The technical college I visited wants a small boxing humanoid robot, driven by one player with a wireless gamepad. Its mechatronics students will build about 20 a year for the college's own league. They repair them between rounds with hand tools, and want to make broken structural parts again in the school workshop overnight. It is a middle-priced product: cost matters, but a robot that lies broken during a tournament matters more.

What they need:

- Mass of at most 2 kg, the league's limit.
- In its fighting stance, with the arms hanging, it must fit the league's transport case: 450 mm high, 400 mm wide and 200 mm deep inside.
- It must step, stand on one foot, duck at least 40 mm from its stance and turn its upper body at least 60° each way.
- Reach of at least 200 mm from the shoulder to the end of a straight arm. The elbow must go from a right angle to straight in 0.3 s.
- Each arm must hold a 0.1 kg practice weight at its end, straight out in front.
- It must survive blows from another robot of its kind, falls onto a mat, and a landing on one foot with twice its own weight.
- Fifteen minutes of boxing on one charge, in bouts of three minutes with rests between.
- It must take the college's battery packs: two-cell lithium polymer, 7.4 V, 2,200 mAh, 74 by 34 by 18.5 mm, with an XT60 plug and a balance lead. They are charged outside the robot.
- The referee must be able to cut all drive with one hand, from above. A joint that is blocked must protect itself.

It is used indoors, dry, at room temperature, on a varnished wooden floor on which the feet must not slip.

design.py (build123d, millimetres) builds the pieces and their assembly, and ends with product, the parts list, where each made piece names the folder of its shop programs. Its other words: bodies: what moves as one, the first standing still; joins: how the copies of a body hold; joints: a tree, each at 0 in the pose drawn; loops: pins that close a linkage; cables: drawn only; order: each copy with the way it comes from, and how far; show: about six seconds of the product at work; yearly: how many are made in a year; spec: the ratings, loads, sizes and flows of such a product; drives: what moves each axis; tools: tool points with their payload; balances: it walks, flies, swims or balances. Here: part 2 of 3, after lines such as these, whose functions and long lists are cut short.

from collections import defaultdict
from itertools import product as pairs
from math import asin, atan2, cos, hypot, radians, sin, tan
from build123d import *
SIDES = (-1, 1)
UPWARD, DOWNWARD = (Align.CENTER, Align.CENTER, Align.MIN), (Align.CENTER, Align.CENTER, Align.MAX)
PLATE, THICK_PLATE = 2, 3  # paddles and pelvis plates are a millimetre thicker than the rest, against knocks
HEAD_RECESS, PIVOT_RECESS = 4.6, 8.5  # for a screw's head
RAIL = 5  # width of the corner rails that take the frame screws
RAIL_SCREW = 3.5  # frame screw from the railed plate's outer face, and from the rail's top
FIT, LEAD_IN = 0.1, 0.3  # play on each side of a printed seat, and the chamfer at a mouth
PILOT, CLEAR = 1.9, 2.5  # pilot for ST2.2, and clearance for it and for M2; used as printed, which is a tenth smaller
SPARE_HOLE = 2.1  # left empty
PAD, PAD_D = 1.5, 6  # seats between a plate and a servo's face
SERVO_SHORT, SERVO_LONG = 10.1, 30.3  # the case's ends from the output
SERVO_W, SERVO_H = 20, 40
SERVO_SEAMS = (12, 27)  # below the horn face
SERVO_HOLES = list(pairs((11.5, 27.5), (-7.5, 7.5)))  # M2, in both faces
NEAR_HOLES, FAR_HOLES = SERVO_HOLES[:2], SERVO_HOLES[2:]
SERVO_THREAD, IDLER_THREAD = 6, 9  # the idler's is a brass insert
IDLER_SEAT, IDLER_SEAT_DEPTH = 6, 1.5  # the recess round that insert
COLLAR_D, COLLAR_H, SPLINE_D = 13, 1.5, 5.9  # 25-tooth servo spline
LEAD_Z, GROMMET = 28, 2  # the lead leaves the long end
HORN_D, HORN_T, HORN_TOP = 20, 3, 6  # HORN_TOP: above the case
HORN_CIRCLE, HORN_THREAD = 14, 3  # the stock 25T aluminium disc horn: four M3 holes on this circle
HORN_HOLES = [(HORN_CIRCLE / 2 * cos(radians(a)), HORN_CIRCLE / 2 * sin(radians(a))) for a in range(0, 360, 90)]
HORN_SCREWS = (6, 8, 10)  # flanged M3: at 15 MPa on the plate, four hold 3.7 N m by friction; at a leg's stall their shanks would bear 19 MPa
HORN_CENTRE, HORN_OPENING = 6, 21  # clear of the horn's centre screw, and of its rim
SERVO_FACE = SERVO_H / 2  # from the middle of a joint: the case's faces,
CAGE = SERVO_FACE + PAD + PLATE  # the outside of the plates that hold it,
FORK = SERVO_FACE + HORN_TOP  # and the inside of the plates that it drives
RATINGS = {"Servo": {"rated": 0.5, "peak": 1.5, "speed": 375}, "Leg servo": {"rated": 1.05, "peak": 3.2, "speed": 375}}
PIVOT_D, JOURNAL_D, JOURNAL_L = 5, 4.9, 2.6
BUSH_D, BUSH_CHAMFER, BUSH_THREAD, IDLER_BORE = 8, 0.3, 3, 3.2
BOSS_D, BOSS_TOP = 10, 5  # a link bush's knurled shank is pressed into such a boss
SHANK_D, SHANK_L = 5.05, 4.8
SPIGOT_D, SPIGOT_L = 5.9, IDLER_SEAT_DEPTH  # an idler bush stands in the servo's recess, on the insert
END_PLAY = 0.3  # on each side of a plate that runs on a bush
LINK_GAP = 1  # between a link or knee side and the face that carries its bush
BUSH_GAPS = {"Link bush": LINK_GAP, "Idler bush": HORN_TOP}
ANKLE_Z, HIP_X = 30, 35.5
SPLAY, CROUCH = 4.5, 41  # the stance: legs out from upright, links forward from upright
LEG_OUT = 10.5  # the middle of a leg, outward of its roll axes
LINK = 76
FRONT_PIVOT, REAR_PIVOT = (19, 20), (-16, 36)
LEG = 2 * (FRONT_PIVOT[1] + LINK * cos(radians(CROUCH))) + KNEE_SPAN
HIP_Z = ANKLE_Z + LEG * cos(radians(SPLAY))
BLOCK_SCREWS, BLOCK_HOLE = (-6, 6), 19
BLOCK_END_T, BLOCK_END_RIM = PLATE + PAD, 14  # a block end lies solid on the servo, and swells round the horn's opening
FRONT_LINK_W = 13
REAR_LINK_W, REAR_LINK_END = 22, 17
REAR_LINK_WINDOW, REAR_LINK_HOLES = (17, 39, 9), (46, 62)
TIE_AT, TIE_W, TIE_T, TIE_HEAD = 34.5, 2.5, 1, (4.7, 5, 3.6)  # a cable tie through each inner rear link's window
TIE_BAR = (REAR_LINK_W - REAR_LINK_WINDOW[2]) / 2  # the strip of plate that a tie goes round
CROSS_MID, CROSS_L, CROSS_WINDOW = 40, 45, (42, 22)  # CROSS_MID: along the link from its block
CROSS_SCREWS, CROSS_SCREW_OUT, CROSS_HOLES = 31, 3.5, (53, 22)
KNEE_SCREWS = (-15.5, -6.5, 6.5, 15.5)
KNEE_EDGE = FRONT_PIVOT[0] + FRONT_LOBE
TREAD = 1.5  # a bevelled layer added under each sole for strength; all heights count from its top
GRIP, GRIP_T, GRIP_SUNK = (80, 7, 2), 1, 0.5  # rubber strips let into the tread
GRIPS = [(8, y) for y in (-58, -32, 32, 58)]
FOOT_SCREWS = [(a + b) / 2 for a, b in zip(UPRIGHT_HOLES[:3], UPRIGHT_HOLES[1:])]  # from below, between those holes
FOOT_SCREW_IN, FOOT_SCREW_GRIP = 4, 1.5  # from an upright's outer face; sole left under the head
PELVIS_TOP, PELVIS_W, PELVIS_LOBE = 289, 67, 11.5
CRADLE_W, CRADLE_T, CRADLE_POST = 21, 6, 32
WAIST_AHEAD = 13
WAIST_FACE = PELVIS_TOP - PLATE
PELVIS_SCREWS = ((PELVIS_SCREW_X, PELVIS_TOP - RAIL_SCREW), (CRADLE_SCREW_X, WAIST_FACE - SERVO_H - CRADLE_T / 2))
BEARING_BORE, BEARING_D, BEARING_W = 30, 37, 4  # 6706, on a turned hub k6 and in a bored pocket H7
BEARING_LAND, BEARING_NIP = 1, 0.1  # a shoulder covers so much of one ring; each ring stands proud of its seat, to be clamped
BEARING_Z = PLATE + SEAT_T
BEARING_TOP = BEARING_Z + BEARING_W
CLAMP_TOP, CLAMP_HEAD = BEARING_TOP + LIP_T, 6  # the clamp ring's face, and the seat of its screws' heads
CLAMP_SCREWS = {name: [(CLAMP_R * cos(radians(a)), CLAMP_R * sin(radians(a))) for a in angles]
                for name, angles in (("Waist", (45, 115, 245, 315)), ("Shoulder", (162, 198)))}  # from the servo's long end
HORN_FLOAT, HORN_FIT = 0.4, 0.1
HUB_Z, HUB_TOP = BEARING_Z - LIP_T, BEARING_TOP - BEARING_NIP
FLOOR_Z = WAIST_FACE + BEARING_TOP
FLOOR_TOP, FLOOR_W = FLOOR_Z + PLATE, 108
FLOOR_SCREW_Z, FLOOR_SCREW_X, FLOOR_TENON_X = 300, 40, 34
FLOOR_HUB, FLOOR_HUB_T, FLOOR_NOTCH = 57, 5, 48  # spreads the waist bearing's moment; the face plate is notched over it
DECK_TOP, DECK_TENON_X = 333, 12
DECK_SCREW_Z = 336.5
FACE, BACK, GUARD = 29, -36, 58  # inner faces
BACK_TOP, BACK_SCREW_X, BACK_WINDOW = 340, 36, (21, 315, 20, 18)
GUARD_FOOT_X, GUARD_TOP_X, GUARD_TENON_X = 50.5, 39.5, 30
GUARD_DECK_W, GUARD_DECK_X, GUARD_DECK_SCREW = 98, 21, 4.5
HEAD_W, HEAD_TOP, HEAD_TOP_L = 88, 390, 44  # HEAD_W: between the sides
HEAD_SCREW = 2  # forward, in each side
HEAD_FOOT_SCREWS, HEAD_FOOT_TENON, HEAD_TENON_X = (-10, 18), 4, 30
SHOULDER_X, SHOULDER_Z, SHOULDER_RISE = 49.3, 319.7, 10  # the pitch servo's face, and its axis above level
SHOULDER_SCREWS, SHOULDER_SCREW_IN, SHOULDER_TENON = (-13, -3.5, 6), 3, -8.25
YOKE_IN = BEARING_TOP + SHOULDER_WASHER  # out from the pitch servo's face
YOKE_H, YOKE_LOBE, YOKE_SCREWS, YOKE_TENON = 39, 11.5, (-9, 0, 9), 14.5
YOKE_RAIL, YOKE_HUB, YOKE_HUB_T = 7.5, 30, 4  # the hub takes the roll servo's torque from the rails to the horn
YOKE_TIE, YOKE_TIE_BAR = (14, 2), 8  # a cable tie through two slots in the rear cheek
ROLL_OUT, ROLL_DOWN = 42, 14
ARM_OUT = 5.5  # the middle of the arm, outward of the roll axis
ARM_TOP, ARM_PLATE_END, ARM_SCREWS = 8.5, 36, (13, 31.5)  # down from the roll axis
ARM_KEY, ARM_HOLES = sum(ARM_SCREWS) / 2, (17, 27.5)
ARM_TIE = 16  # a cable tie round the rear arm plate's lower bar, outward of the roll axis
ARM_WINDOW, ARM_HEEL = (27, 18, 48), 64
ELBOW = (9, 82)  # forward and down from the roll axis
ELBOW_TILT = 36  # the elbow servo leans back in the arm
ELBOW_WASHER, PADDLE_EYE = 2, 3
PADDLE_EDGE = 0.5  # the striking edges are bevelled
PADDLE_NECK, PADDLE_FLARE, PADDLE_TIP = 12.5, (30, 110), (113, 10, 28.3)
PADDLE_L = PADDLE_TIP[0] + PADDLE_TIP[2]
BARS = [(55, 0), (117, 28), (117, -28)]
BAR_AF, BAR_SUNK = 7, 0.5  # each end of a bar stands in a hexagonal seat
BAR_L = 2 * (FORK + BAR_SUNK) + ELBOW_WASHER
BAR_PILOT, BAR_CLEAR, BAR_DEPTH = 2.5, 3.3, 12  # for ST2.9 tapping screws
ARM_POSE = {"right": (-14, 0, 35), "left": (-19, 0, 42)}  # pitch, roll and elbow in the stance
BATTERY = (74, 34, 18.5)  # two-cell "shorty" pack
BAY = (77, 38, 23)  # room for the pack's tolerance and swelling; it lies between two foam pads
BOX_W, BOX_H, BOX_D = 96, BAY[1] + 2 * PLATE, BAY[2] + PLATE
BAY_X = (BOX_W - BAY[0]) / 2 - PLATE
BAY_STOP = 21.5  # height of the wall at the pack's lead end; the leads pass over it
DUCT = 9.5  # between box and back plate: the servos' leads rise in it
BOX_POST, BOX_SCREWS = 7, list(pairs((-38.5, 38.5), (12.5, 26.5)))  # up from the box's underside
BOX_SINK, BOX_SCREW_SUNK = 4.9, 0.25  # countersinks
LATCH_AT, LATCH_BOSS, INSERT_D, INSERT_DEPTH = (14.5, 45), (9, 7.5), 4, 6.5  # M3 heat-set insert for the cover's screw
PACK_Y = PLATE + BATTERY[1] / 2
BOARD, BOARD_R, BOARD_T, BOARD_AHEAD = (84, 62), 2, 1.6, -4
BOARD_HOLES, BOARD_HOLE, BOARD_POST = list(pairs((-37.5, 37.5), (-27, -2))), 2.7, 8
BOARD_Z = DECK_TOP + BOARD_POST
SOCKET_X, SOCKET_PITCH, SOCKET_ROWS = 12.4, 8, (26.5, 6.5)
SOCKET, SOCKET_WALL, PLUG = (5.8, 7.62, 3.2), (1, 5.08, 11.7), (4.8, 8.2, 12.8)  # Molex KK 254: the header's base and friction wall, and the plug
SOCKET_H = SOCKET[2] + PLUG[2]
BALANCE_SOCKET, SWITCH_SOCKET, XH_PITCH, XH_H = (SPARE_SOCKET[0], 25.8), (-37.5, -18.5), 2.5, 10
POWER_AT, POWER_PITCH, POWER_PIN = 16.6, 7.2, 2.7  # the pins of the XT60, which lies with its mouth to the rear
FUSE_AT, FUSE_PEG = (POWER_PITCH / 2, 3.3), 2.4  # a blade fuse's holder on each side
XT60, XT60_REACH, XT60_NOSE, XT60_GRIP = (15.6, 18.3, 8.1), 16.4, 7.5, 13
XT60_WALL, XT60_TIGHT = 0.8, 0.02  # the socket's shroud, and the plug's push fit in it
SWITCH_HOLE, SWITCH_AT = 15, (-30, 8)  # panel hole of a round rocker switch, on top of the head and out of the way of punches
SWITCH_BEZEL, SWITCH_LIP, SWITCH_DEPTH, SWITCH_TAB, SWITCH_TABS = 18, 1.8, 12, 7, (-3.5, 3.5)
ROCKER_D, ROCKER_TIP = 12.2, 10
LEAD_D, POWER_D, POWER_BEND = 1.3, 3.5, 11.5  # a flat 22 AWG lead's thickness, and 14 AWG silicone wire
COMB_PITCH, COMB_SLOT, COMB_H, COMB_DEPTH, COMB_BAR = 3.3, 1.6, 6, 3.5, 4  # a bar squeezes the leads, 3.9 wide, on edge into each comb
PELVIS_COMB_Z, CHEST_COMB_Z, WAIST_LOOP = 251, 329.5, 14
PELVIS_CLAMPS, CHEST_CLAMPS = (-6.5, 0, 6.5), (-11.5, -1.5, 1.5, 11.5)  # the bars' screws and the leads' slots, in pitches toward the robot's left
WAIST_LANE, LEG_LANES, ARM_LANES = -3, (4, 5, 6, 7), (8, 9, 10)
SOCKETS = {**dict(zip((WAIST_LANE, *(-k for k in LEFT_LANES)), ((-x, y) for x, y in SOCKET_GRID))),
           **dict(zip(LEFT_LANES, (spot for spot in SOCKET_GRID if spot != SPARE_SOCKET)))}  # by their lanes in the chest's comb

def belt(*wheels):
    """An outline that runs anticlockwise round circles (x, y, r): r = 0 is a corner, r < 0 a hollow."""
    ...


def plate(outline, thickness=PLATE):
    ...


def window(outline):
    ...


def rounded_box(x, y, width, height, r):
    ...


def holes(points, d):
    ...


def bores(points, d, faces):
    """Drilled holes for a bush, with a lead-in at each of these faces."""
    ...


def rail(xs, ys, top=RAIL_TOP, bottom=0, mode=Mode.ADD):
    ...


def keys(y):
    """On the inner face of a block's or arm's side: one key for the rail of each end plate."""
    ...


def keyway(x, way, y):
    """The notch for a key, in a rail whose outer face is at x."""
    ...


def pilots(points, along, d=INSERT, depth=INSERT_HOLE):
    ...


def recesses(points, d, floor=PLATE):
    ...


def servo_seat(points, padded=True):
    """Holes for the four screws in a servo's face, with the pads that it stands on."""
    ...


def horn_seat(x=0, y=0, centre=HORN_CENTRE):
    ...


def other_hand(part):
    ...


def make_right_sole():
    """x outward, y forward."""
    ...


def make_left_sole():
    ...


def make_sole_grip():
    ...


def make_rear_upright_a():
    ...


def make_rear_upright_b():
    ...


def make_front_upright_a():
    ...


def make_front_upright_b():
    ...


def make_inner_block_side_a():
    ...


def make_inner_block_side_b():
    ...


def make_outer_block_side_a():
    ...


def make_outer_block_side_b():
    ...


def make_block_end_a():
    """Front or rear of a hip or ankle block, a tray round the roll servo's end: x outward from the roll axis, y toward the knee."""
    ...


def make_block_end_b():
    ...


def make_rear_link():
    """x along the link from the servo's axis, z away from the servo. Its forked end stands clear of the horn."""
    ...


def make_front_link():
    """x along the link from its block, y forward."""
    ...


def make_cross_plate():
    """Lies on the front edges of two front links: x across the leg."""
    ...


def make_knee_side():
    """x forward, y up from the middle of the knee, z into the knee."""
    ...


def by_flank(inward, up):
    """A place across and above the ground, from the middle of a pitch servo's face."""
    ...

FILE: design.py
def make_arm_plate_a():
    """Front or rear of the upper arm: x outward, y down from the roll axis."""
    inner, outer = ARM_OUT - CAGE + PLATE, ARM_OUT + CAGE - PLATE
    middle, tall = (SERVO_HOLES[0][0] + SERVO_HOLES[-1][0]) / 2, 17
    with BuildPart() as piece:
        rail((inner, outer), (ARM_TOP, ARM_PLATE_END), PLATE)
        servo_seat([(y, x) for x, y in SERVO_HOLES])
        holes([(0, 0)], HORN_OPENING)
        window(rounded_box(4, middle, 28, 10, 3))  # narrower between the servo's screws
        window(rounded_box(16.5, ARM_PLATE_END - TIE_BAR - tall / 2, 11, tall, 3))
        holes([(x, ARM_PLATE_END - 4) for x in (-7, -3.5, 0, 3.5, 7)], SPARE_HOLE)
        for x, s in ((inner, 1), (outer, -1)):
            rail((x, x + s * RAIL), (ARM_TOP, ARM_PLATE_END))
            keyway(x, s, ARM_KEY)
            holes([(x + s * RAIL / 2, y) for y in ARM_HOLES], SPARE_HOLE)
            pilots([(x, y, RAIL_SCREW) for y in ARM_SCREWS], (s, 0, 0), depth=RAIL)
    return piece.part


def make_arm_plate_b():
    return other_hand(make_arm_plate_a())


def make_arm_side_a():
    """Inner or outer side of the upper arm: x forward, y down from the roll axis."""
    c, s = cos(radians(ELBOW_TILT)), sin(radians(ELBOW_TILT))
    width, top, sill = ARM_WINDOW
    with BuildPart() as side:
        plate(belt((-CAGE, ARM_TOP, 0), (CAGE, ARM_TOP, 0), (*ELBOW, CAGE - ELBOW[0]), (6 - CAGE, ARM_HEEL, 6)))
        window(rounded_box(0, (top + sill) / 2, width, sill - top, 2))
        servo_seat([(ELBOW[0] - x * s + y * c, ELBOW[1] - x * c - y * s) for x, y in SERVO_HOLES])
        holes([ELBOW], HORN_OPENING)
        holes([(t * (CAGE - RAIL_SCREW), y) for t in SIDES for y in ARM_SCREWS], CLEAR)
        keys(ARM_KEY)
    return side.part


def make_arm_side_b():
    return other_hand(make_arm_side_a())


def paddle(horn):
    """x along the forearm from the elbow, z away from the servo."""
    (flare_x, flare_r), (tip_x, tip_y, tip_r) = PADDLE_FLARE, PADDLE_TIP
    flare_y = PADDLE_NECK + flare_r
    with BuildPart() as piece:
        plate(belt((0, 0, PADDLE_NECK), (flare_x, -flare_y, -flare_r), (tip_x, -tip_y, tip_r), (tip_x, tip_y, tip_r), (flare_x, flare_y, -flare_r)), THICK_PLATE)
        chamfer(piece.edges().filter_by(Plane.XY), PADDLE_EDGE)
        if horn:
            horn_seat(centre=PADDLE_EYE)
        else:
            bores([(0, 0)], PIVOT_D, (0,))
            recesses([(0, 0)], PIVOT_RECESS)
        holes(BARS, BAR_CLEAR)
        with BuildSketch():
            with Locations(*BARS):
                RegularPolygon(BAR_AF / 2 + FIT, 6, major_radius=False, rotation=90)
        extrude(amount=BAR_SUNK, mode=Mode.SUBTRACT)
    return piece.part


def make_outer_paddle():
    return paddle(horn=True)


def make_inner_paddle():
    return paddle(horn=False)


def make_elbow_washer():
    with BuildPart() as washer:
        Cylinder(HORN_D / 2, ELBOW_WASHER, align=UPWARD)
        horn_seat()
    return washer.part


def make_forearm_bar():
    """Along z, with a flat toward y."""
    with BuildPart() as bar:
        with BuildSketch():
            RegularPolygon(BAR_AF / 2, 6, major_radius=False)
        extrude(amount=BAR_L)
        pilots([(0, 0, 0)], (0, 0, 1), BAR_PILOT, BAR_DEPTH)
        pilots([(0, 0, BAR_L)], (0, 0, -1), BAR_PILOT, BAR_DEPTH)
    return bar.part


# ---------------------------------------------------------------- bushes and board


def bush(gap, foot_d, foot_l, bore):
    """The collar stands on z = 0 and spaces two plates; the outer one runs on the journal, and the foot goes into the inner one."""
    collar = gap - END_PLAY
    with BuildPart() as piece:
        Cylinder(BUSH_D / 2, collar, align=UPWARD)
        Cylinder(JOURNAL_D / 2, collar + JOURNAL_L, align=UPWARD)
        Cylinder(foot_d / 2, foot_l, align=DOWNWARD)
        rims = piece.edges().filter_by(GeomType.CIRCLE).sort_by(Axis.Z)
        chamfer([rims[0], rims[-1]], BUSH_CHAMFER)
        holes([(0, 0)], bore)
    return piece.part


def make_link_bush():
    """Tapped M3 for its screw; its shank is knurled."""
    return bush(BUSH_GAPS["Link bush"], SHANK_D, SHANK_L, BUSH_THREAD)


def make_idler_bush():
    return bush(BUSH_GAPS["Idler bush"], SPIGOT_D, SPIGOT_L, IDLER_BORE)


def make_controller_board():
    with BuildPart() as board:
        with BuildSketch():
            RectangleRounded(*BOARD, BOARD_R)
        extrude(amount=BOARD_T)
        holes(BOARD_HOLES, BOARD_HOLE)
        holes([(s * POWER_PITCH / 2, POWER_AT) for s in SIDES], POWER_PIN)
        holes([(s * FUSE_AT[0], FUSE_AT[1]) for s in SIDES], FUSE_PEG)
    return board.part


# ---------------------------------------------------------------- bought pieces


def make_servo():
    """The horn face lies on z = 0, the long end toward +x."""
    length, middle = SERVO_SHORT + SERVO_LONG, (SERVO_LONG - SERVO_SHORT) / 2
    with BuildPart() as case:
        with BuildSketch():
            with Locations((middle, 0)):
                Rectangle(length, SERVO_W)
        extrude(amount=-SERVO_H)
        chamfer(case.edges().filter_by(Axis.Z), 0.6)
        with BuildSketch(*[Plane.XY.offset(-z) for z in SERVO_SEAMS]):
            with Locations((middle, 0)):
                Rectangle(length + 1, SERVO_W + 1)
                Rectangle(length - 1.4, SERVO_W - 1.4, mode=Mode.SUBTRACT)
        extrude(amount=0.3, mode=Mode.SUBTRACT)
        Cylinder(COLLAR_D / 2 - 1, 2 * COLLAR_H)
        with Locations((SERVO_LONG, 0, -LEAD_Z)):
            Box(2 * GROMMET, 6, 4)
        pilots([(0, 0, COLLAR_H)], (0, 0, -1), SPLINE_D + 0.1, 4)
        for z, way in ((0, -1), (-SERVO_H, 1)):
            pilots([(x, y, z) for x, y in SERVO_HOLES], (0, 0, way), 2, SERVO_THREAD)
        pilots([(0, 0, -SERVO_H)], (0, 0, 1), IDLER_SEAT, IDLER_SEAT_DEPTH)
        pilots([(0, 0, -SERVO_H)], (0, 0, 1), 3, IDLER_THREAD)
    return case.part


def make_servo_horn():
    """The output shaft with its disc horn."""
    with BuildPart() as horn:
        with Locations((0, 0, HORN_TOP)):
            Cylinder(HORN_D / 2, HORN_T, align=DOWNWARD)
            Cylinder(SPLINE_D / 2 + 1.5, HORN_TOP - COLLAR_H - 0.1, align=DOWNWARD)
            Cylinder(SPLINE_D / 2, HORN_TOP - COLLAR_H + 3.9, align=DOWNWARD)
        chamfer(horn.edges().group_by(Axis.Z)[-1], LEAD_IN)
        holes(HORN_HOLES, HORN_THREAD)
        pilots([(0, 0, HORN_TOP)], (0, 0, -1), HORN_CENTRE, 1)  # the seat of its centre screw, which comes with the servo
    return horn.part


def bearing_ring(bore, outside):
    with BuildPart() as ring:
        Cylinder(outside / 2, BEARING_W, align=UPWARD)
        holes([(0, 0)], bore)
        chamfer(ring.edges().filter_by(GeomType.CIRCLE), 0.2)
    return ring.part


def make_bearing_inner_ring():
    return bearing_ring(BEARING_BORE, BEARING_BORE + 2.6 * BEARING_LAND)


def make_bearing_outer_ring():
    """With the balls and their seals, which lie under the rings' faces."""
    with BuildPart() as ring:
        add(bearing_ring(BEARING_D - 2.6 * BEARING_LAND, BEARING_D))
        with BuildSketch(Plane.XY.offset(BEARING_W / 2)):
            Circle(BEARING_D / 2 - BEARING_LAND)
            Circle(BEARING_BORE / 2 + 1.3 * BEARING_LAND + 0.05, mode=Mode.SUBTRACT)
        extrude(amount=BEARING_W / 2 - 0.3, both=True)
    return ring.part


def screw(d, length, head_d, head_h, point=0.0, flange=0.0, sunk=False):
    """A pan or button head on z = 0, or a countersunk one under it, with a cross recess, or a hexagon socket where it has a flange."""
    r, head, rim = d / 2, head_d / 2, 0.6 if flange else 0.45 * head_h
    tip = [(0.2 * r, -length), (r, point - length)] if point else [(r, -length)]
    brim = [(flange / 2, 0), (flange / 2, rim)] if flange else [(head, 0)]
    crown = [(r, -head_h), (head, head - r - head_h), (head, 0), (0, 0)] if sunk else [(r, 0), *brim, (head, rim), (0.62 * head, head_h), (0, head_h)]
    with BuildPart() as piece:
        with BuildSketch(Plane.XZ):
            Polygon((0, -length), *tip, *crown, align=None)
        revolve(axis=Axis.Z)
        with BuildSketch(Plane.XY.offset(crown[-1][1])):
            if flange:
                RegularPolygon(1, 6, major_radius=False)
            else:
                Rectangle(0.55 * head_d, 0.25 * d)
                Rectangle(0.25 * d, 0.55 * head_d)
        extrude(amount=-0.6 * head_h, mode=Mode.SUBTRACT)
    return piece.part


def heat_set_insert(d, outside, length):
    with BuildPart() as insert:
        Cylinder(outside / 2, length, align=DOWNWARD)
        holes([(0, 0)], d)
    return insert.part


def make_battery():
    with BuildPart() as pack:
        Box(*BATTERY, align=UPWARD)
        fillet(pack.edges().filter_by(Axis.X), 2)
    return pack.part


def cable_tie(wide, high):
    """Closed round a strip of plate and the leads on it: the loop's inside is wide along y and high along z, with the head on top."""
    with BuildPart() as tie:
        with BuildSketch(Plane.YZ):
            with Locations((wide / 2, high / 2)):
                RectangleRounded(wide + 2 * TIE_T, high + 2 * TIE_T, TIE_T)
                Rectangle(wide, high, mode=Mode.SUBTRACT)
        extrude(amount=TIE_W / 2, both=True)
        with Locations((0, TIE_HEAD[1] / 2, high)):
            Box(*TIE_HEAD, align=UPWARD)
    return tie.part


def make_cable_tie():
    """With two leads on a plate's edge."""
    return cable_tie(TIE_BAR + 2 * LEAD_D, PLATE)


def make_yoke_tie():
    """With two leads flat on a plate's face."""
    return cable_tie(YOKE_TIE_BAR, PLATE + LEAD_D)


def make_switch():
    """The panel's front is z = 0; two sprung wings, drawn as they lie when fitted, snap behind it."""
    r = SWITCH_HOLE / 2 - 0.15
    wing = ((r - 1, -PLATE), (r - 1, 1 - SWITCH_DEPTH), (r - 0.2, 1 - SWITCH_DEPTH), (r + 0.9, -PLATE - 0.9), (r + 0.6, -PLATE))
    with BuildPart() as body:
        Cylinder(SWITCH_BEZEL / 2, SWITCH_LIP, align=UPWARD)
        fillet(body.edges().group_by(Axis.Z)[-1], SWITCH_LIP / 2)
        Cylinder(r, SWITCH_DEPTH, align=DOWNWARD)
        for s in SIDES:
            with BuildSketch(Plane.XZ):
                Polygon(*[(s * x, z) for x, z in wing][::s], align=None)
            extrude(amount=2.5, both=True)
        Sphere(ROCKER_D / 2 + 0.2, mode=Mode.SUBTRACT)
        with Locations(*[(0, y, -SWITCH_DEPTH) for y in SWITCH_TABS]):
            Box(4.8, 0.8, SWITCH_TAB, align=DOWNWARD)
    return body.part


def make_switch_rocker():
    r = ROCKER_D / 2
    with BuildPart() as rocker:
        with Locations(Rotation(ROCKER_TIP, 0, 0)):
            Sphere(r)
            with Locations((0, 0, -r / 2)):
                Box(2 * r, 2 * r, r, align=DOWNWARD, mode=Mode.SUBTRACT)
            for s, align in ((1, Align.MIN), (-1, Align.MAX)):
                with Locations(Location((0, 0, SWITCH_LIP - 0.2), (s * ROCKER_TIP, 0, 0))):
                    Box(3 * r, 3 * r, 2 * r, align=(Align.CENTER, align, Align.MIN), mode=Mode.SUBTRACT)
    return rocker.part


def xh_socket(pins):
    """A keyed JST XH header, with the lead's plug in it."""
    span = (pins - 1) * XH_PITCH
    with BuildPart() as socket:
        Box(5.75, span + 4.9, 7, align=UPWARD)
        Box(4.1, span + 3.2, XH_H, align=UPWARD)
    return socket.part


def make_balance_socket():
    return xh_socket(3)


def make_switch_socket():
    return xh_socket(2)


def make_servo_socket():
    """A KK 254 header with the lead's plug on it: the wall keys the plug and holds it by a ramp, with no latch."""
    with BuildPart() as socket:
        Box(*SOCKET, align=UPWARD)
        with Locations(((SOCKET[0] - SOCKET_WALL[0]) / 2, 0, 0)):
            Box(*SOCKET_WALL, align=UPWARD)
        with Locations((-SOCKET_WALL[0] / 2, 0, SOCKET[2])):
            Box(*PLUG, align=UPWARD)
    return socket.part


def xt60(inset, start, end, mode=Mode.ADD):
    """A length along y of the XT60's keyed section, which lies on z = 0."""
    half, low, high, key = XT60[0] / 2 - inset, inset, XT60[2] - inset, 2.5 - inset / 2
    section = belt((-half, low + key, 0), (key - half, low, 0), (half, low, 0), (half, high, 0), (key - half, high, 0), (-half, high - key, 0))
    extrude(Plane.XZ.offset(-start) * section, amount=end - start, dir=(0, 1, 0), mode=mode)


def make_power_socket():
    """XT60 board socket, lying; its pins are at y = 0."""
    with BuildPart() as socket:
        xt60(0, XT60_REACH - XT60[1], XT60_REACH)
        xt60(XT60_WALL, XT60_REACH - XT60_NOSE, XT60_REACH, Mode.SUBTRACT)
    return socket.part


def make_battery_plug():
    """XT60 plug on the pack's wires, in the socket's coordinates."""
    with BuildPart() as plug:
        xt60(XT60_WALL - XT60_TIGHT, XT60_REACH - XT60_NOSE, XT60_REACH)
        xt60(0, XT60_REACH, XT60_REACH + XT60_GRIP)
    return plug.part


# ---------------------------------------------------------------- placing


class Frame:
    """A point with three directions: outward, forward and up. The left and right frames are mirror images."""

    def __init__(self, origin, out, fore, up):
        self.origin, self.out, self.fore, self.up = Vector(origin), Vector(out), Vector(fore), Vector(up)

    def at(self, out=0.0, fore=0.0, up=0.0):
        return self.origin + self.out * out + self.fore * fore + self.up * up

    def moved(self, out=0.0, fore=0.0, up=0.0):
        return Frame(self.at(out, fore, up), self.out, self.fore, self.up)

    def pitched(self, angle):
        """What hangs down swings forward."""
        c, s = cos(radians(angle)), sin(radians(angle))
        return Frame(self.origin, self.out, self.fore * c + self.up * s, self.up * c - self.fore * s)

    def rolled(self, angle):
        """What hangs down swings outward."""
        c, s = cos(radians(angle)), sin(radians(angle))
        return Frame(self.origin, self.out * c + self.up * s, self.fore, self.up * c - self.out * s)

    def flipped(self):
        return Frame(self.origin, self.out, self.fore, -self.up)


TRUNK = Frame((0, 0, TREAD + GRIP_T - GRIP_SUNK), (1, 0, 0), (0, -1, 0), (0, 0, 1))
HANDS = {"right": Frame(TRUNK.origin, -TRUNK.out, TRUNK.fore, TRUNK.up), "left": TRUNK}
ARMS_OUT = {f"{hand} shoulder roll": 60 for hand in HANDS}  # the paddles hang beside the hips: they are lifted before waist or legs swing
DUCT_MID = BACK - PLATE - DUCT / 2
places, bodies = defaultdict(list), {"pelvis": []}
joints, drives, loops, joins, tools, order, cables = [], [], [], [], [], [], []
bench = {}  # the steps that fit out each plate with inserts


def put(piece, body, origin, z, x=None):
    """Sets a copy with its z and x along these directions, and gives its name."""
    places[piece].append(Plane(origin, x_dir=x, z_dir=z).location)
    bodies.setdefault(body, []).append(name := f"{piece}-{len(places[piece])}")
    return name


def last(piece):
    return f"{piece}-{len(places[piece])}"


def lay(piece, body, middle, x, y):
    """A flat plate, by the middle of its thickness; its z is x cross y."""
    return put(piece, body, middle - x.cross(y) * (PLATE / 2), x.cross(y), x)


def handed(piece, body, origin, x, y, z, hands=("{} A", "{} B")):
    """The one of two mirrored plates whose rails and pads point along z."""
    a, b = (hand.format(piece) for hand in hands)
    return put(a, body, origin, z, x) if x.cross(y).dot(z) > 0 else put(b, body, origin, z, -x)


def step(copies, way, travel=12):
    return {"put": [copies] if isinstance(copies, str) else copies, "from": way, "travel": travel}


def screws(piece, body, points, way):
    return step([put(piece, body, p, way) for p in points], way, 16)


def group(name, steps):
    order.append({"group": name, "steps": steps})
    return "@" + name


def fitted(copy, extras, way, join):
    """A piece with what is pressed, glued or soldered to it on the bench."""
    joins.extend([extra, copy, join] for extra in extras)
    return group(f"{copy} complete", [{"put": [copy]}, step(extras, way)])


def railed(copy):
    """A plate whose inserts are melted in on the bench."""
    steps = [{"put": [copy]}]
    bench[name := group(f"{copy} complete", steps)] = copy, steps
    return name


def frame_screws(body, host, points, way, grip=PLATE, piece="Frame screw"):
    """Screws with their heads at these points, and an insert for each in the railed plate that lies grip below."""
    copy, steps = bench[host]
    inserts = [put("Frame insert", body, p - way * grip, way) for p in points]
    joins.extend([insert, copy, "press"] for insert in inserts)
    steps.append(step(inserts, way))
    return screws(piece, body, points, way)


def tie(piece, body, on, origin, z, y):
    copy = put(piece, body, origin, z, y.cross(z))
    joins.append([copy, on, "tie"])
    return {"put": [copy], "in_place": "tied"}


def hinge(name, on, moves, at, axis, span=None, **more):
    joints.append({"name": name, "type": "hinge", "on": on, "moves": moves, "at": at, "axis": axis, **({"range": span} if span else {}), **more})


def lead_bar(piece, body, host, behind, z, clamps, comes_from):
    """The bar over a comb on a plate's rear face, with its screws."""
    seat, way = TRUNK.moved(0, behind - COMB_DEPTH, z), -TRUNK.fore
    heads = [seat.at(k * COMB_PITCH, -COMB_BAR) for k in clamps]
    return [step(put(piece, body, seat.origin, way, seat.out), comes_from, 40), frame_screws(body, host, heads, way, COMB_BAR, "Clamp screw")]


def cable(points, d=LEAD_D, finish="black rubber"):
    """Points are (body, place), or (body, place, direction) where the lead is held straight."""
    through = []
    for k, (body, place, *held) in enumerate(points):
        way = held[0] if held else (place - points[k - 1][1]).normalized() + (points[k + 1][1] - place).normalized()
        through.append([body, place, way.normalized()])
    cables.append({"d": d, "finish": finish, "through": through})


def u_turn(body, start, way, end):
    """Points on the half circle that leaves start along way and comes back at end."""
    middle, r = (start + end) / 2, (end - start).length / 2
    return [(body, middle + (start - middle) * cos(a) + way * (r * sin(a)), way * (r * cos(a)) - (start - middle) * sin(a)) for a in map(radians, range(0, 181, 45))]


def to_board(lane):
    """From the chest's comb over the back plate, and down into that lane's socket."""
    x, y = SOCKETS[lane]
    across, behind, top, up = lane * COMB_PITCH, BACK - PLATE - COMB_DEPTH / 2, BOARD_Z + BOARD_T + SOCKET_H, TRUNK.up
    crown = TRUNK.at((across + x) / 2, (behind + BOARD_AHEAD - y) / 2, top + (6 if y == SOCKET_ROWS[0] else 8))
    held = [("chest", TRUNK.at(across, behind, z), up) for z in (CHEST_COMB_Z - COMB_H / 2, top)]
    return [*held, ("chest", crown), ("chest", TRUNK.at(x, BOARD_AHEAD - y, top), -up)]


def over_waist(across, lane):
    """From above the pelvis's comb, in an S-shaped loop that lets the chest turn, and up the duct in front of the battery box."""
    behind, up, crest_z, trough_z = -FORK - THICK_PLATE - COMB_DEPTH / 2, TRUNK.up, WAIST_FACE - LEAD_Z, PELVIS_COMB_Z - 3
    crest = u_turn("pelvis", TRUNK.at(across, behind, crest_z), up, TRUNK.at(across, behind - WAIST_LOOP, crest_z))
    trough = u_turn("pelvis", TRUNK.at(across, behind - WAIST_LOOP, trough_z), -up, TRUNK.at(across, behind - 2 * WAIST_LOOP, trough_z))
    duct = [("chest", TRUNK.at(lane * COMB_PITCH, DUCT_MID - 1.5, z), up) for z in (FLOOR_Z, CHEST_COMB_Z - 15)]
    return [*crest, *trough, *duct, *to_board(lane)]


class Servo:
    """One joint's servo: face is the middle of its output on the horn face, axis points to the horn, length to the long end."""

    def __init__(self, piece, joint, case_body, horn_body, face, axis, length, clock, lift=0):
        self.case_body, self.horn_body, self.face, self.axis, self.length, self.clock = case_body, horn_body, face, axis, length, clock
        self.lift = lift
        self.unit = [put(piece, case_body, face, axis, length), put(f"{piece} horn", horn_body, face + axis * lift, axis, clock)]
        self.lead = (case_body, face + length * (SERVO_LONG + GROMMET) - axis * LEAD_Z, length)
        drives.append({"joint": joint, "by": self.unit, **RATINGS[piece], "brake": False})

    def on_case(self, spots, above):
        return [self.face + self.axis * above + self.length * x + self.axis.cross(self.length) * y for x, y in spots]

    def case_screws(self, side, grip, spots=SERVO_HOLES):
        """side 1 is the horn face, -1 the back."""
        points = self.on_case(spots, side * (SERVO_FACE + grip) - SERVO_FACE)
        return screws(f"Screw M2x{6 if grip <= PLATE else 8 if grip < 5 else 10}", self.case_body, points, self.axis * side)

    def sunk_screws(self):
        return screws("Sunk screw M2x6", self.case_body, self.on_case(NEAR_HOLES, PLATE), self.axis)

    def horn_screws(self, grip=PLATE):
        """grip: from the top of a horn that is home on its spline."""
        length = min(n for n in HORN_SCREWS if n >= grip - self.lift + HORN_T)
        points = [self.face + self.axis * (HORN_TOP + grip) + self.clock * x + self.axis.cross(self.clock) * y for x, y in HORN_HOLES]
        return screws(f"Horn screw M3x{length}", self.horn_body, points, self.axis)

    def idler(self):
        return Pivot("Idler bush", self.case_body, self.face - self.axis * SERVO_H, -self.axis)

    def at_height(self, piece, body, z, way=1):
        """A piece on the output's axis, above the case's face."""
        return put(piece, body, self.face + self.axis * z, self.axis * way, self.length if body == self.case_body else self.clock)

    def turntable(self, name, ring, host):
        """Hub, bearing and clamp ring. The ring finds its place on the bearing before its screws are tightened."""
        rings = [self.at_height("Bearing inner ring", self.horn_body, BEARING_Z), self.at_height("Bearing outer ring", self.case_body, BEARING_Z)]
        steps = [step(part, self.axis) for part in (self.at_height("Bearing hub", self.horn_body, HUB_Z), rings, self.at_height(ring, self.case_body, CLAMP_TOP, -1))]
        return [*steps, frame_screws(self.case_body, host, self.on_case(CLAMP_SCREWS[name], CLAMP_HEAD), self.axis, CLAMP_HEAD - PLATE, "Clamp screw")]

class Pivot:
    """A bush on a face, with the screw whose flange keeps the outer plate on it."""

    def __init__(self, piece, body, seat, way):
        self.copy = put(piece, body, seat, way)
        self.bush = step(self.copy, way)
        head = seat + way * (BUSH_GAPS[piece] - END_PLAY + JOURNAL_L)
        self.screw = screws("Pivot screw short" if piece == "Link bush" else "Pivot screw long", body, [head], way)


class HalfLeg:
    """A hip or ankle block with its roll servo, the pitch servo in its rear links, and the front links. frame: on the roll axis, up toward the knee."""

    def __init__(self, hand, block, roll_body, link, frame):
        body, rear = f"{hand} {block}", f"{hand} {link} rear"
        middle, out, fore, up = frame.moved(LEG_OUT), frame.out, frame.fore, frame.up
        self.frame, self.body, self.rear_body, self.front_body = frame, body, rear, f"{hand} {link} front"
        self.rear, self.front = (middle.moved(0, *pivot).pitched(-CROUCH) for pivot in (REAR_PIVOT, FRONT_PIVOT))
        self.roll = roll = Servo("Leg servo", f"{body} roll", body, roll_body, frame.at(fore=-SERVO_FACE), -fore, out, HANDS[hand].out)
        self.pitch = pitch = Servo("Leg servo", f"{hand} {link}", rear, body, self.rear.at(-SERVO_FACE), -out, self.rear.up, fore)
        self.block_pivots = {s: Pivot("Link bush", body, self.front.at(s * (FORK + PLATE)), out * s) for s in SIDES}
        self.knee_pivots = {s: Pivot("Link bush", f"{hand} knee", self.front.at(s * (FORK + PLATE), 0, LINK), out * s) for s in SIDES}
        self.rear_pivots = {s: Pivot("Link bush", rear, self.rear.at(s * (SERVO_FACE + BOSS_TOP), 0, LINK), out * s) for s in SIDES}
        self.links = {s: put("Rear link", rear, self.rear.at(s * SERVO_FACE), out * s, self.rear.up) for s in SIDES}

        core, links = [{"put": roll.unit}], [{"put": pitch.unit}]
        ends = {s: railed(handed("Block end", body, frame.at(fore=s * CAGE), out, up, fore * -s)) for s in SIDES}
        for s in SIDES:
            core += [step(ends[s], fore * s), roll.case_screws(-s, BLOCK_END_T)]
            links += [step(fitted(self.links[s], [self.rear_pivots[s].copy], out * s, "press"), out * s), pitch.case_screws(-s, PLATE)]

        def side(piece, s):
            copy = handed(piece, body, middle.at(s * (FORK + PLATE)), fore, up, out * -s)
            fixing = [frame_screws(body, ends[t], [middle.at(s * (FORK + PLATE), t * (CAGE - RAIL_SCREW), y) for y in BLOCK_SCREWS], out * s) for t in SIDES]
            return [step(fitted(copy, [self.block_pivots[s].copy], out * s, "press"), out * s), *fixing]

        idler = pitch.idler()
        self.steps = [*core, *side("Inner block side", -1), step(group(rear, links), out, 70), pitch.horn_screws(), idler.bush, *side("Outer block side", 1), idler.screw]

    def front_links(self):
        """Two front links and their cross plate, from the block to the knee."""
        body, along, out = self.front_body, self.front, self.frame.out
        inside, steps = FORK + PLATE + LINK_GAP, []
        for s in SIDES:
            steps += [step(lay("Front link", body, along.at(s * (inside + PLATE / 2)), along.up, along.fore), out * s), self.block_pivots[s].screw, self.knee_pivots[s].screw]
        cross = railed(put("Cross plate", body, along.at(0, FRONT_LINK_W / 2 + PLATE, CROSS_MID), -along.fore, out))
        steps.append(step(cross, along.fore))
        for s in SIDES:
            steps.append(frame_screws(body, cross, [along.at(s * (inside + PLATE), CROSS_SCREW_OUT, CROSS_MID + t * CROSS_SCREWS / 2) for t in SIDES], out * s))
        return steps

    def tie(self):
        """Round the inner rear link's front strip, with its head inside the leg. Switched off, a leg folds until its rear links meet, so no lead lies behind them."""
        return tie("Cable tie", self.rear_body, self.links[-1], self.rear.at(-SERVO_FACE - PLATE, REAR_LINK_WINDOW[2] / 2, TIE_AT), self.frame.out, self.rear.fore)

    def tied(self, layer, way):
        return self.rear_body, self.rear.at(-SERVO_FACE - PLATE / 2, REAR_LINK_W / 2 + (layer + 0.5) * LEAD_D, TIE_AT), self.rear.up * way

    def by_link(self, *spots):
        return [(self.rear_body, self.rear.at(*spot)) for spot in spots]

    def through_block(self, lane):
        """From the front of the pitch servo, between it and the roll servo, and out at the rear."""
        return [*self.by_link((lane, 16, 12)), *((self.body, self.frame.at(LEG_OUT + lane, *spot)) for spot in ((-5, 19.5), (-16, 18.5)))]

    def roll_lead(self, lane, ahead):
        """Through the side's window, and over the roll servo."""
        spots = ((LEG_OUT + FORK + 2.6, 5, 6.6), (SERVO_LONG + 1, -1, 13.4), (LEG_OUT + lane, ahead, 16))
        return [self.roll.lead, *((self.body, self.frame.at(*spot)) for spot in spots)]


def place_foot(hand, roll, ankle):
    body, foot = f"{hand} foot", HANDS[hand].moved(abs(ankle.origin.X))
    idler = roll.idler()
    uprights = {s: railed(handed(piece, body, foot.at(0, s * (FORK + PLATE), ANKLE_Z), foot.out, foot.up, foot.fore * -s)) for piece, s in (("Rear upright", -1), ("Front upright", 1))}
    sole = handed("sole", body, foot.origin, foot.out, foot.fore, foot.up, ("Right {}", "Left {}"))
    grips = [put("Sole grip", body, foot.at(x, y, GRIP_SUNK - TREAD), -foot.up, foot.out) for x, y in GRIPS]
    steps = [step(uprights[-1], -foot.fore), roll.horn_screws(), idler.bush, step(uprights[1], foot.fore), idler.screw, step(fitted(sole, grips, -foot.up, "glue"), -foot.up)]
    for s in SIDES:
        heads = [foot.at(x, s * (FORK + PLATE - FOOT_SCREW_IN), PLATE - FOOT_SCREW_GRIP) for x in FOOT_SCREWS]
        steps.append(frame_screws(body, uprights[s], heads, -foot.up, FOOT_SCREW_GRIP))
    return steps


def place_leg(hand):
    """Gives the leg as a group, and its hip servo."""
    knee_body = f"{hand} knee"
    top = HANDS[hand].moved(HIP_X, 0, HIP_Z).rolled(SPLAY)
    hip, ankle, knee = top.flipped(), top.moved(up=-LEG), top.moved(LEG_OUT, LINK * sin(radians(CROUCH)), -LEG / 2)
    out, fore, up = top.out, top.fore, top.up
    thigh, shin = halves = HalfLeg(hand, "hip", "pelvis", "thigh", hip), HalfLeg(hand, "ankle", f"{hand} foot", "shin", ankle)
    knee_front = railed(put("Knee front", knee_body, knee.at(fore=KNEE_EDGE + PLATE), -fore, out))

    def knee_side(s):
        copy = put("Knee side", knee_body, knee.at(s * (FORK + PLATE)), out * -s, fore)
        return step(fitted(copy, [half.knee_pivots[s].copy for half in halves], out * s, "press"), out * s)

    def knee_screws(s):
        return frame_screws(knee_body, knee_front, [knee.at(s * (FORK + PLATE), KNEE_EDGE - RAIL_SCREW, y) for y in KNEE_SCREWS], out * s)

    steps = [*thigh.steps, knee_side(-1), thigh.rear_pivots[-1].screw, step(group(f"{hand} shin", shin.steps), out, 70), shin.rear_pivots[-1].screw]
    steps += [step(knee_front, fore), knee_screws(-1)]
    steps += [knee_side(1), knee_screws(1), *(half.rear_pivots[1].screw for half in halves)]
    steps += [*thigh.front_links(), *shin.front_links(), *place_foot(hand, shin.roll, ankle), thigh.tie(), shin.tie()]

    def up_thigh(layer):
        """Through the knee, along the front edge of the thigh's inner rear link, and through the hip."""
        bow = [(knee_body, knee.at(6 + 5 * layer, REAR_PIVOT[0] + 4)), *thigh.by_link((-8 + 3 * layer, 7 + 3 * layer, 58))]
        return [*bow, thigh.tied(layer, -1), *thigh.through_block(-12 + 6 * layer)]

    def to_pelvis(k, lane):
        slot_at = HANDS[hand].moved((k + 2) * COMB_PITCH, -FORK - THICK_PLATE - COMB_DEPTH / 2, PELVIS_COMB_Z)
        held = [("pelvis", slot_at.at(up=s * COMB_H / 2), TRUNK.up) for s in SIDES]
        rise = [(thigh.body, hip.at(LEG_OUT + lane, -47 - k, 31 - 3 * k)), ("pelvis", slot_at.at(3, -5, -15))]
        return [*rise, *held, *over_waist(slot_at.origin.X, round(LEG_LANES[k] * HANDS[hand].out.X))]

    up_shin = [(shin.body, ankle.at(LEG_OUT - 12, -7, 19)), *shin.by_link((-17, 16, 12)), shin.tied(0, 1), *shin.by_link((-8, 7, 58))]
    cable([*shin.roll_lead(5, -16), *up_shin, *up_thigh(0), *to_pelvis(0, -8)])
    cable([shin.pitch.lead, *shin.by_link((10, 0, 58)), *up_thigh(1), *to_pelvis(1, -2)])
    cable([thigh.pitch.lead, *thigh.by_link((8, 7, 41.5), (8, 14.5, 31.5)), *thigh.through_block(4), *to_pelvis(2, 4)])
    cable([*thigh.roll_lead(12, -20), *to_pelvis(3, 19)])

    splay, swing = out.cross(up), fore.cross(up)  # about these, a hanging link turns outward and forward
    bend = [-CROUCH, 65 - CROUCH]
    # A leg swings inward only as the other one swings out.
    hinge(f"{hand} hip roll", "pelvis", thigh.body, hip.origin, splay, [-10 - SPLAY, 45 - SPLAY], after={**ARMS_OUT, **{f"{other} hip roll": 10 for other in HANDS if other != hand}})
    hinge(f"{hand} thigh", thigh.body, thigh.rear_body, thigh.rear.origin, swing, bend)
    hinge(f"{hand} thigh front pivot", thigh.body, thigh.front_body, thigh.front.origin, swing)
    hinge(f"{hand} upper knee pivot", thigh.rear_body, knee_body, thigh.rear.at(up=LINK), swing)
    hinge(f"{hand} lower knee pivot", knee_body, shin.rear_body, shin.rear.at(up=LINK), swing)
    hinge(f"{hand} shin front pivot", knee_body, shin.front_body, shin.front.at(up=LINK), swing)
    hinge(f"{hand} shin", shin.rear_body, shin.body, shin.rear.origin, swing, bend)
    hinge(f"{hand} ankle roll", shin.body, f"{hand} foot", ankle.origin, splay, [-30, 30])
    loops.append({"between": [thigh.front_body, knee_body], "at": thigh.front.at(up=LINK), "axis": swing})
    loops.append({"between": [shin.front_body, shin.body], "at": shin.front.origin, "axis": swing})
    return group(f"{hand} leg", steps), thigh.roll


def place_arm(hand):
    """Gives the shoulder plate, the step that sets it in the chest with its servo, and the steps that hang the arm on it."""
    yoke_body, arm_body, fist_body = f"{hand} yoke", f"{hand} upper arm", f"{hand} forearm"
    pitch_at, roll_at, elbow_at = ARM_POSE[hand]
    chest = HANDS[hand]
    shoulder = chest.moved(SHOULDER_X, 0, SHOULDER_Z).rolled(SHOULDER_RISE)
    yoke = shoulder.pitched(pitch_at)
    axle = yoke.moved(ROLL_OUT, 0, -ROLL_DOWN).rolled(roll_at)
    arm = axle.moved(ARM_OUT)
    elbow = arm.moved(0, ELBOW[0], -ELBOW[1])
    fist, out = elbow.pitched(elbow_at), arm.out
    pitch = Servo("Servo", f"{hand} shoulder pitch", "chest", yoke_body, shoulder.origin, shoulder.out, -shoulder.fore, yoke.up, HORN_FLOAT)
    roll = Servo("Servo", f"{hand} shoulder roll", arm_body, yoke_body, axle.at(fore=-SERVO_FACE), -axle.fore, -axle.up, yoke.up)
    bend = Servo("Servo", f"{hand} elbow", arm_body, fist_body, elbow.at(SERVO_FACE), out, elbow.pitched(ELBOW_TILT).up, fist.up)

    mount = railed(handed("shoulder plate", "chest", shoulder.at(PLATE), -shoulder.fore, shoulder.up, -shoulder.out, ("Right {}", "Left {}")))
    module = group(f"{hand} shoulder", [{"put": pitch.unit}, step(mount, shoulder.out), pitch.sunk_screws()])

    steps = [{"put": roll.unit}]
    plates = {s: handed("Arm plate", arm_body, axle.at(fore=s * CAGE), out, -arm.up, arm.fore * -s) for s in SIDES}
    ends = {s: railed(plates[s]) for s in SIDES}
    for s in SIDES:
        steps += [step(ends[s], arm.fore * s), roll.case_screws(-s, PLATE + PAD)]
    for s in SIDES:
        steps.append(step(handed("Arm side", arm_body, arm.at(s * CAGE), arm.fore, -arm.up, out * -s), out * s))
        steps += [frame_screws(arm_body, ends[t], [arm.at(s * CAGE, t * (CAGE - RAIL_SCREW), -y) for y in ARM_SCREWS], out * s) for t in SIDES]
        steps += [step(bend.unit, out, 50)] * (s < 0) + [bend.case_screws(s, PLATE + PAD)]
    idler, outer = bend.idler(), FORK + ELBOW_WASHER
    steps += [step(put("Elbow washer", fist_body, fist.at(FORK), out, fist.up), out), step(put("Outer paddle", fist_body, fist.at(outer), out, -fist.up), out)]
    steps += [bend.horn_screws(THICK_PLATE + ELBOW_WASHER), step([put("Forearm bar", fist_body, fist.at(-FORK - BAR_SUNK, y, -x), out, fist.fore) for x, y in BARS], -out)]
    steps += [screws("Bar screw", fist_body, [fist.at(outer + THICK_PLATE, y, -x) for x, y in BARS], out), idler.bush]
    steps += [step(put("Inner paddle", fist_body, fist.at(-FORK), -out, -fist.up), -out), idler.screw]
    steps += [screws("Bar screw", fist_body, [fist.at(-FORK - THICK_PLATE, y, -x) for x, y in BARS], -out)]
    steps += [tie("Cable tie", arm_body, plates[-1], axle.at(ARM_TIE, -CAGE, TIE_BAR - ARM_PLATE_END), arm.fore, -arm.up)]
    limb = group(f"{hand} arm", steps)
    base = railed(put("Yoke base", yoke_body, yoke.at(YOKE_IN), yoke.out, yoke.fore))

    def cheek_steps(piece, s):
        points = [yoke.at(YOKE_IN + RAIL_SCREW, s * (FORK + PLATE), y) for y in YOKE_SCREWS]
        return [step(lay(piece, yoke_body, yoke.at(YOKE_IN, s * (FORK + PLATE / 2)), yoke.out, yoke.up), yoke.fore * s), frame_screws(yoke_body, base, points, yoke.fore * s)]

    idler, strap = roll.idler(), yoke.moved(YOKE_IN + YOKE_TIE[0], -FORK, YOKE_TIE[1])
    steps = [step(pitch.at_height("Shoulder seat", "chest", PLATE), yoke.out), *pitch.turntable("Shoulder", "Shoulder disc", mount), pitch.case_screws(1, CLAMP_HEAD, FAR_HOLES)]
    steps += [step(pitch.at_height("Shoulder washer", yoke_body, BEARING_TOP), yoke.out), step(base, yoke.out)]
    steps += [pitch.horn_screws(YOKE_IN + YOKE_HUB_T - HORN_TOP), *cheek_steps("Rear cheek", -1), {"put": [limb], "path": [yoke.fore * 3, yoke.out * 50]}]
    steps += [roll.horn_screws(), idler.bush, *cheek_steps("Front cheek", 1), idler.screw]
    steps += [tie("Yoke tie", yoke_body, last("Rear cheek"), strap.at(up=-YOKE_TIE_BAR / 2), -yoke.fore, yoke.up)]

    def to_chest(k):
        """Through the arm's tie, in a bow to the yoke's tie, and in a loop beside the battery box into the duct."""
        lane, layer = ARM_LANES[1 + k], (k + 0.5) * LEAD_D
        edge = axle.moved(ARM_TIE, PLATE / 2 - CAGE, -ARM_PLATE_END - layer)
        flat = strap.moved(0, -PLATE - LEAD_D / 2, (0.5 - k) * YOKE_TIE_BAR / 2)
        tied = [(arm_body, edge.at(7, 7, -1), -arm.fore), (arm_body, edge.at(TIE_W / 2), -out), (arm_body, edge.at(-8, -8 - 2 * k, -1), -arm.fore)]
        bow = [(arm_body, axle.at(11, -42 - 2 * k, -20)), (yoke_body, flat.at(26, -9 - 2 * k, -4)), *((yoke_body, flat.at(s * TIE_W / 2), -yoke.out) for s in (1, -1))]
        bow.append((yoke_body, flat.at(-8.5, -4.5)))  # over the cheek's screws
        spots = ((61, -44, 321 - 4 * k), (66, -55 - 2 * k, 315 - 4 * k), (68, -60 - 2 * k, 303 - 3 * k), (61, -48 - k, 301 - 3 * k), (52, DUCT_MID - 2 * k, 310))
        rise = chest.moved(lane * COMB_PITCH, DUCT_MID + 1 - k, FLOOR_Z + sum(z for _, z in BOX_SCREWS) / len(BOX_SCREWS))  # between the box's posts
        duct = [("chest", rise.at(6), -chest.out), ("chest", rise.at(0, 1, 6), chest.up)]
        return [*tied, *bow, *(("chest", chest.at(*spot)) for spot in spots), *duct, *to_board(round(lane * chest.out.X))]

    cable([pitch.lead, ("chest", pitch.lead[1] + Vector(0, 6, 4) + chest.out * 1.5), *to_board(round(ARM_LANES[0] * chest.out.X))])
    cable([roll.lead, (arm_body, axle.at(7, 6, -40)), (arm_body, axle.at(19, -3, -39.5)), *to_chest(0)])
    cable([bend.lead, (arm_body, axle.at(9, -9.5, -44)), (arm_body, axle.at(18, -7, -42)), *to_chest(1)])

    hinge(f"{hand} shoulder pitch", "chest", yoke_body, shoulder.origin, yoke.fore.cross(yoke.up), [-60 - pitch_at, 120 - pitch_at])
    hinge(f"{hand} shoulder roll", yoke_body, arm_body, axle.origin, out.cross(arm.up), [-roll_at, 150 - roll_at])
    hinge(f"{hand} elbow", arm_body, fist_body, elbow.origin, arm.fore.cross(arm.up), [-90 - elbow_at, 90 - elbow_at])
    tools.append({"on": last("Outer paddle"), "at": fist.at(up=-PADDLE_L), "payload_kg": 0.1})
    return mount, step(module, shoulder.out, 50), steps


def place_battery(deck, socket, back):
    """Box, pack and cover, with the pack's wires to the board. The chest's lead bar goes on, and comes off, with the box in place."""
    x, rear, up = TRUNK.out, -TRUNK.fore, TRUNK.up
    box = Frame(TRUNK.at(0, BACK - PLATE - DUCT, FLOOR_Z), -x, rear, up)
    latch, pack_floor = box.at(LATCH_AT[0], BOX_D, LATCH_AT[1]), PLATE + (BAY[2] - BATTERY[2]) / 2
    tray = fitted(put("Battery box", "chest", box.origin, rear, -x), [put("Cover insert", "chest", latch, rear)], rear, "press")
    cover = fitted(put("Battery cover", "chest", box.origin, rear, -x), [put("Battery pad", "chest", box.at(BAY_X, BOX_D, PACK_Y), -rear, x)], -rear, "glue")
    pad, plug = put("Battery pad", "chest", box.at(BAY_X, PLATE, PACK_Y), rear, -x), put("Battery plug", "chest", deck.at(0, POWER_AT), up, x)
    joins.extend([[pad, last("Battery box"), "glue"], [plug, socket, "press"]])
    steps = [step(tray, rear), step(pad, rear, 30), screws("Box screw", "chest", [box.at(across, PLATE - BOX_SCREW_SUNK, z) for across, z in BOX_SCREWS], rear)]
    steps += lead_bar("Chest lead bar", "chest", back, BACK - PLATE, CHEST_COMB_Z, CHEST_CLAMPS, up)
    steps += [step(put("Battery", "chest", box.at(BAY_X, pack_floor, PACK_Y), rear, -x), rear, 30), step(plug, rear, 40)]
    steps += [{"put": [cover], "path": [up * (PLATE + LEAD_IN), rear * 40]}, screws("Cover screw", "chest", [latch + rear * PLATE], rear)]

    pack_end = BATTERY[0] / 2 - BAY_X
    for s, finish in ((1, "red rubber"), (-1, "black rubber")):
        tail = deck.at(s * POWER_PITCH / 2, POWER_AT + XT60_REACH + XT60_GRIP, XT60[2] / 2)
        bend = tail + rear * (1 - s) * (POWER_D / 2 + 0.2)
        corner = u_turn("chest", bend, rear, bend + x * 2 * POWER_BEND)[:3]
        crest = corner[-1][1] + x * (pack_end - corner[-1][1].X)
        cable([*[("chest", tail, rear)] * (s < 0), *corner, *u_turn("chest", crest, x, crest - up * 2 * POWER_BEND)], POWER_D, finish)
    # the balance lead, by which the board watches each cell
    start, pin = box.at(-pack_end, pack_floor + 3, BAY_STOP + 10), deck.at(*BALANCE_SOCKET, XH_H)
    way = [("chest", start, x), ("chest", start + x * 8.5 + up * 9, up), ("chest", start + x * 8.5 + up * 20 - rear * 5), ("chest", pin + x + rear * 7 + up * 5.5, -rear)]
    cable([*way, ("chest", pin, -up)], finish="white rubber")
    return steps


def place_robot():
    at, x, fore, up = TRUNK.at, TRUNK.out, TRUNK.fore, TRUNK.up
    legs = [place_leg(hand) for hand in HANDS]
    arms = [place_arm(hand) for hand in HANDS]

    # pelvis
    waist = Servo("Servo", "waist", "pelvis", "chest", at(0, WAIST_AHEAD, WAIST_FACE), up, -fore, x, HORN_FLOAT)
    joints.insert(0, {"name": "waist", "type": "hinge", "on": "pelvis", "moves": "chest", "at": waist.face, "axis": up, "range": [-90, 90], "after": ARMS_OUT})
    top = railed(put("Pelvis top", "pelvis", at(up=PELVIS_TOP), -up, x))
    cradle = railed(put("Waist cradle", "pelvis", at(up=WAIST_FACE - SERVO_H - CRADLE_T), up, -x))
    pelvis_back = railed(put("Pelvis back", "pelvis", at(0, -FORK, HIP_Z), -fore, -x))

    def pelvis_steps(part, s):
        fixing = [frame_screws("pelvis", host, [at(t * across, s * (FORK + PLATE), z) for t in SIDES], fore * s) for host, (across, z) in zip((top, cradle), PELVIS_SCREWS)]
        return [step(part, fore * s), *fixing]

    steps = [{"put": waist.unit}, step(top, up), waist.sunk_screws(), step(waist.at_height("Waist disc", "pelvis", PLATE), up), waist.case_screws(1, BEARING_Z, FAR_HOLES)]
    steps += [step(cradle, -up, 40), waist.case_screws(-1, CRADLE_T), *pelvis_steps(pelvis_back, -1)]
    idlers = [roll.idler() for _, roll in legs]
    for (leg, roll), idler in zip(legs, idlers):
        steps += [{"put": [leg], "path": [fore * 3, roll.length * 60]}, roll.horn_screws(THICK_PLATE), idler.bush]
    steps += [*pelvis_steps(put("Pelvis front", "pelvis", at(0, FORK, HIP_Z), fore, x), 1), *(idler.screw for idler in idlers), *waist.turntable("Waist", "Waist ring", top)]

    # chest
    floor, guard_deck = railed(put("Chest floor", "chest", at(up=FLOOR_Z), up, x)), railed(put("Guard deck", "chest", at(up=DECK_TOP), -up, x))
    board_deck = railed(put("Board deck", "chest", at(up=DECK_TOP - PLATE), up, x))
    back = railed(lay("Back plate", "chest", at(0, BACK - PLATE / 2, FLOOR_TOP), -x, up))
    front, rear, under_deck = FACE + PLATE, BACK - PLATE, DECK_TOP - GUARD_DECK_SCREW

    def row(host, ahead, across, z, way):
        """A screw in the middle, or one on each side."""
        return frame_screws("chest", host, [at(s * across, ahead, z) for s in (SIDES if across else (0,))], way)

    def shoulder_screws(ahead, way):
        spots = [by_flank(SHOULDER_SCREW_IN, high) for high in SHOULDER_SCREWS]
        return [frame_screws("chest", mount, [side.at(across, ahead, z) for across, z in spots], way) for side, (mount, _, _) in zip(HANDS.values(), arms)]

    steps += [step(floor, up), waist.horn_screws(BEARING_TOP + FLOOR_HUB_T - HORN_TOP)]
    steps += [step(lay("Face plate", "chest", at(0, FACE + PLATE / 2, FLOOR_TOP), x, up), up), row(floor, front, FLOOR_SCREW_X, FLOOR_SCREW_Z, fore)]
    steps += [step(guard_deck, fore), row(guard_deck, FACE, GUARD_DECK_X, under_deck, -fore)]
    steps += [module for _, module, _ in arms] + shoulder_screws(front, fore)
    steps += [{"put": [board_deck], "path": [-fore * 2, up * 70]}, row(board_deck, front, 0, DECK_SCREW_Z, fore)]
    steps += [step(back, -fore), row(floor, rear, FLOOR_SCREW_X, FLOOR_SCREW_Z, -fore), *shoulder_screws(rear, -fore), row(board_deck, rear, BACK_SCREW_X, DECK_SCREW_Z, -fore)]

    # board and head
    deck = Frame(at(0, BOARD_AHEAD, BOARD_Z + BOARD_T), x, -fore, up)
    sockets = [put("Servo socket", "chest", deck.at(*spot), up, x if spot[1] == SOCKET_ROWS[0] else -x) for spot in SOCKETS.values()]
    sockets += [put(piece, "chest", deck.at(*spot), up, x) for piece, spot in (("Switch socket", SWITCH_SOCKET), ("Balance socket", BALANCE_SOCKET), ("Power socket", (0, POWER_AT)))]
    board = fitted(put("Controller board", "chest", deck.at(up=-BOARD_T), up, x), sockets, up, "solder")
    steps += [step(board, up, 60), frame_screws("chest", board_deck, [deck.at(*spot) for spot in BOARD_HOLES], up, BOARD_T)]
    for s in SIDES:
        steps += [step(lay("Head side", "chest", at(s * (HEAD_W + PLATE) / 2, 0, DECK_TOP), fore, up), up, 60)]
        steps += [frame_screws("chest", board_deck, [at(s * (HEAD_W / 2 + PLATE), ahead, DECK_SCREW_Z) for ahead in HEAD_FOOT_SCREWS], x * s)]
    panel, head_top = at(*SWITCH_AT, HEAD_TOP), put("Head top", "chest", at(up=HEAD_TOP), -up, x)
    switch, crown = [put("Switch", "chest", panel, up, x), put("Switch rocker", "rocker", panel, up, x)], railed(head_top)
    steps += [step(group("head top", [{"put": [crown]}, step(switch, up, 25)]), up, 30), row(crown, front, 0, HEAD_TOP - RAIL_SCREW, fore)]
    steps += [frame_screws("chest", crown, [at(s * (HEAD_W / 2 + PLATE), HEAD_SCREW, HEAD_TOP - RAIL_SCREW)], x * s) for s in SIDES]
    joins.append([switch[0], head_top, "snap"])
    joints.append({"name": "power", "type": "hinge", "on": "chest", "moves": "rocker", "at": panel, "axis": -x, "range": [0, 2 * ROCKER_TIP], "holds_by": switch})

    # arms, the pelvis's bar over the laid leads, then guard and battery
    for _, _, more in arms:
        steps += more
    steps += lead_bar("Pelvis lead bar", "pelvis", pelvis_back, -FORK - THICK_PLATE, PELVIS_COMB_Z, PELVIS_CLAMPS, -fore)
    steps += [step(lay("Chest guard", "chest", at(0, GUARD + PLATE / 2, FLOOR_Z), x, up), fore)]
    steps += [row(floor, GUARD + PLATE, GUARD_FOOT_X, FLOOR_SCREW_Z, fore), row(guard_deck, GUARD + PLATE, GUARD_TOP_X, under_deck, fore)]
    steps += place_battery(deck, sockets[-1], back)
    order.extend(steps)

    # the waist's lead
    cable([waist.lead, *over_waist(0, WAIST_LANE)[2:]])

    # from the switch's tabs to their socket, long enough to lift the head's top off
    for s, tab in zip(SIDES, SWITCH_TABS):
        pin = deck.at(SWITCH_SOCKET[0], SWITCH_SOCKET[1] - s * XH_PITCH / 2, XH_H)
        start = panel + fore * tab - up * (SWITCH_DEPTH + SWITCH_TAB)
        lane, back = start + x * 10 - up * (12 + s), pin + x * 7 + up * (7 - s)
        cable([("chest", start, -up), *u_turn("chest", lane, x, lane + fore * 9), ("chest", back), ("chest", pin, -up)])


place_robot()


def copies(piece, shape):
    return [place * shape for place in places[piece]]


if __name__ == "__main__":
    assembly = Compound(children=[
        *copies("Right sole", make_right_sole()),  # Right sole
        *copies("Left sole", make_left_sole()),  # Left sole
        *copies("Sole grip", make_sole_grip()),  # Sole grip
        *copies("Rear upright A", make_rear_upright_a()),  # Rear upright A
        *copies("Rear upright B", make_rear_upright_b()),  # Rear upright B
        *copies("Front upright A", make_front_upright_a()),  # Front upright A
        *copies("Front upright B", make_front_upright_b()),  # Front upright B
        *copies("Inner block side A", make_inner_block_side_a()),  # Inner block side A
        *copies("Inner block side B", make_inner_block_side_b()),  # Inner block side B
        *copies("Outer block side A", make_outer_block_side_a()),  # Outer block side A
        *copies("Outer block side B", make_outer_block_side_b()),  # Outer block side B
        *copies("Block end A", make_block_end_a()),  # Block end A
        *copies("Block end B", make_block_end_b()),  # Block end B
        *copies("Rear link", make_rear_link()),  # Rear link
        *copies("Front link", make_front_link()),  # Front link
        *copies("Cross plate", make_cross_plate()),  # Cross plate
        *copies("Knee side", make_knee_side()),  # Knee side
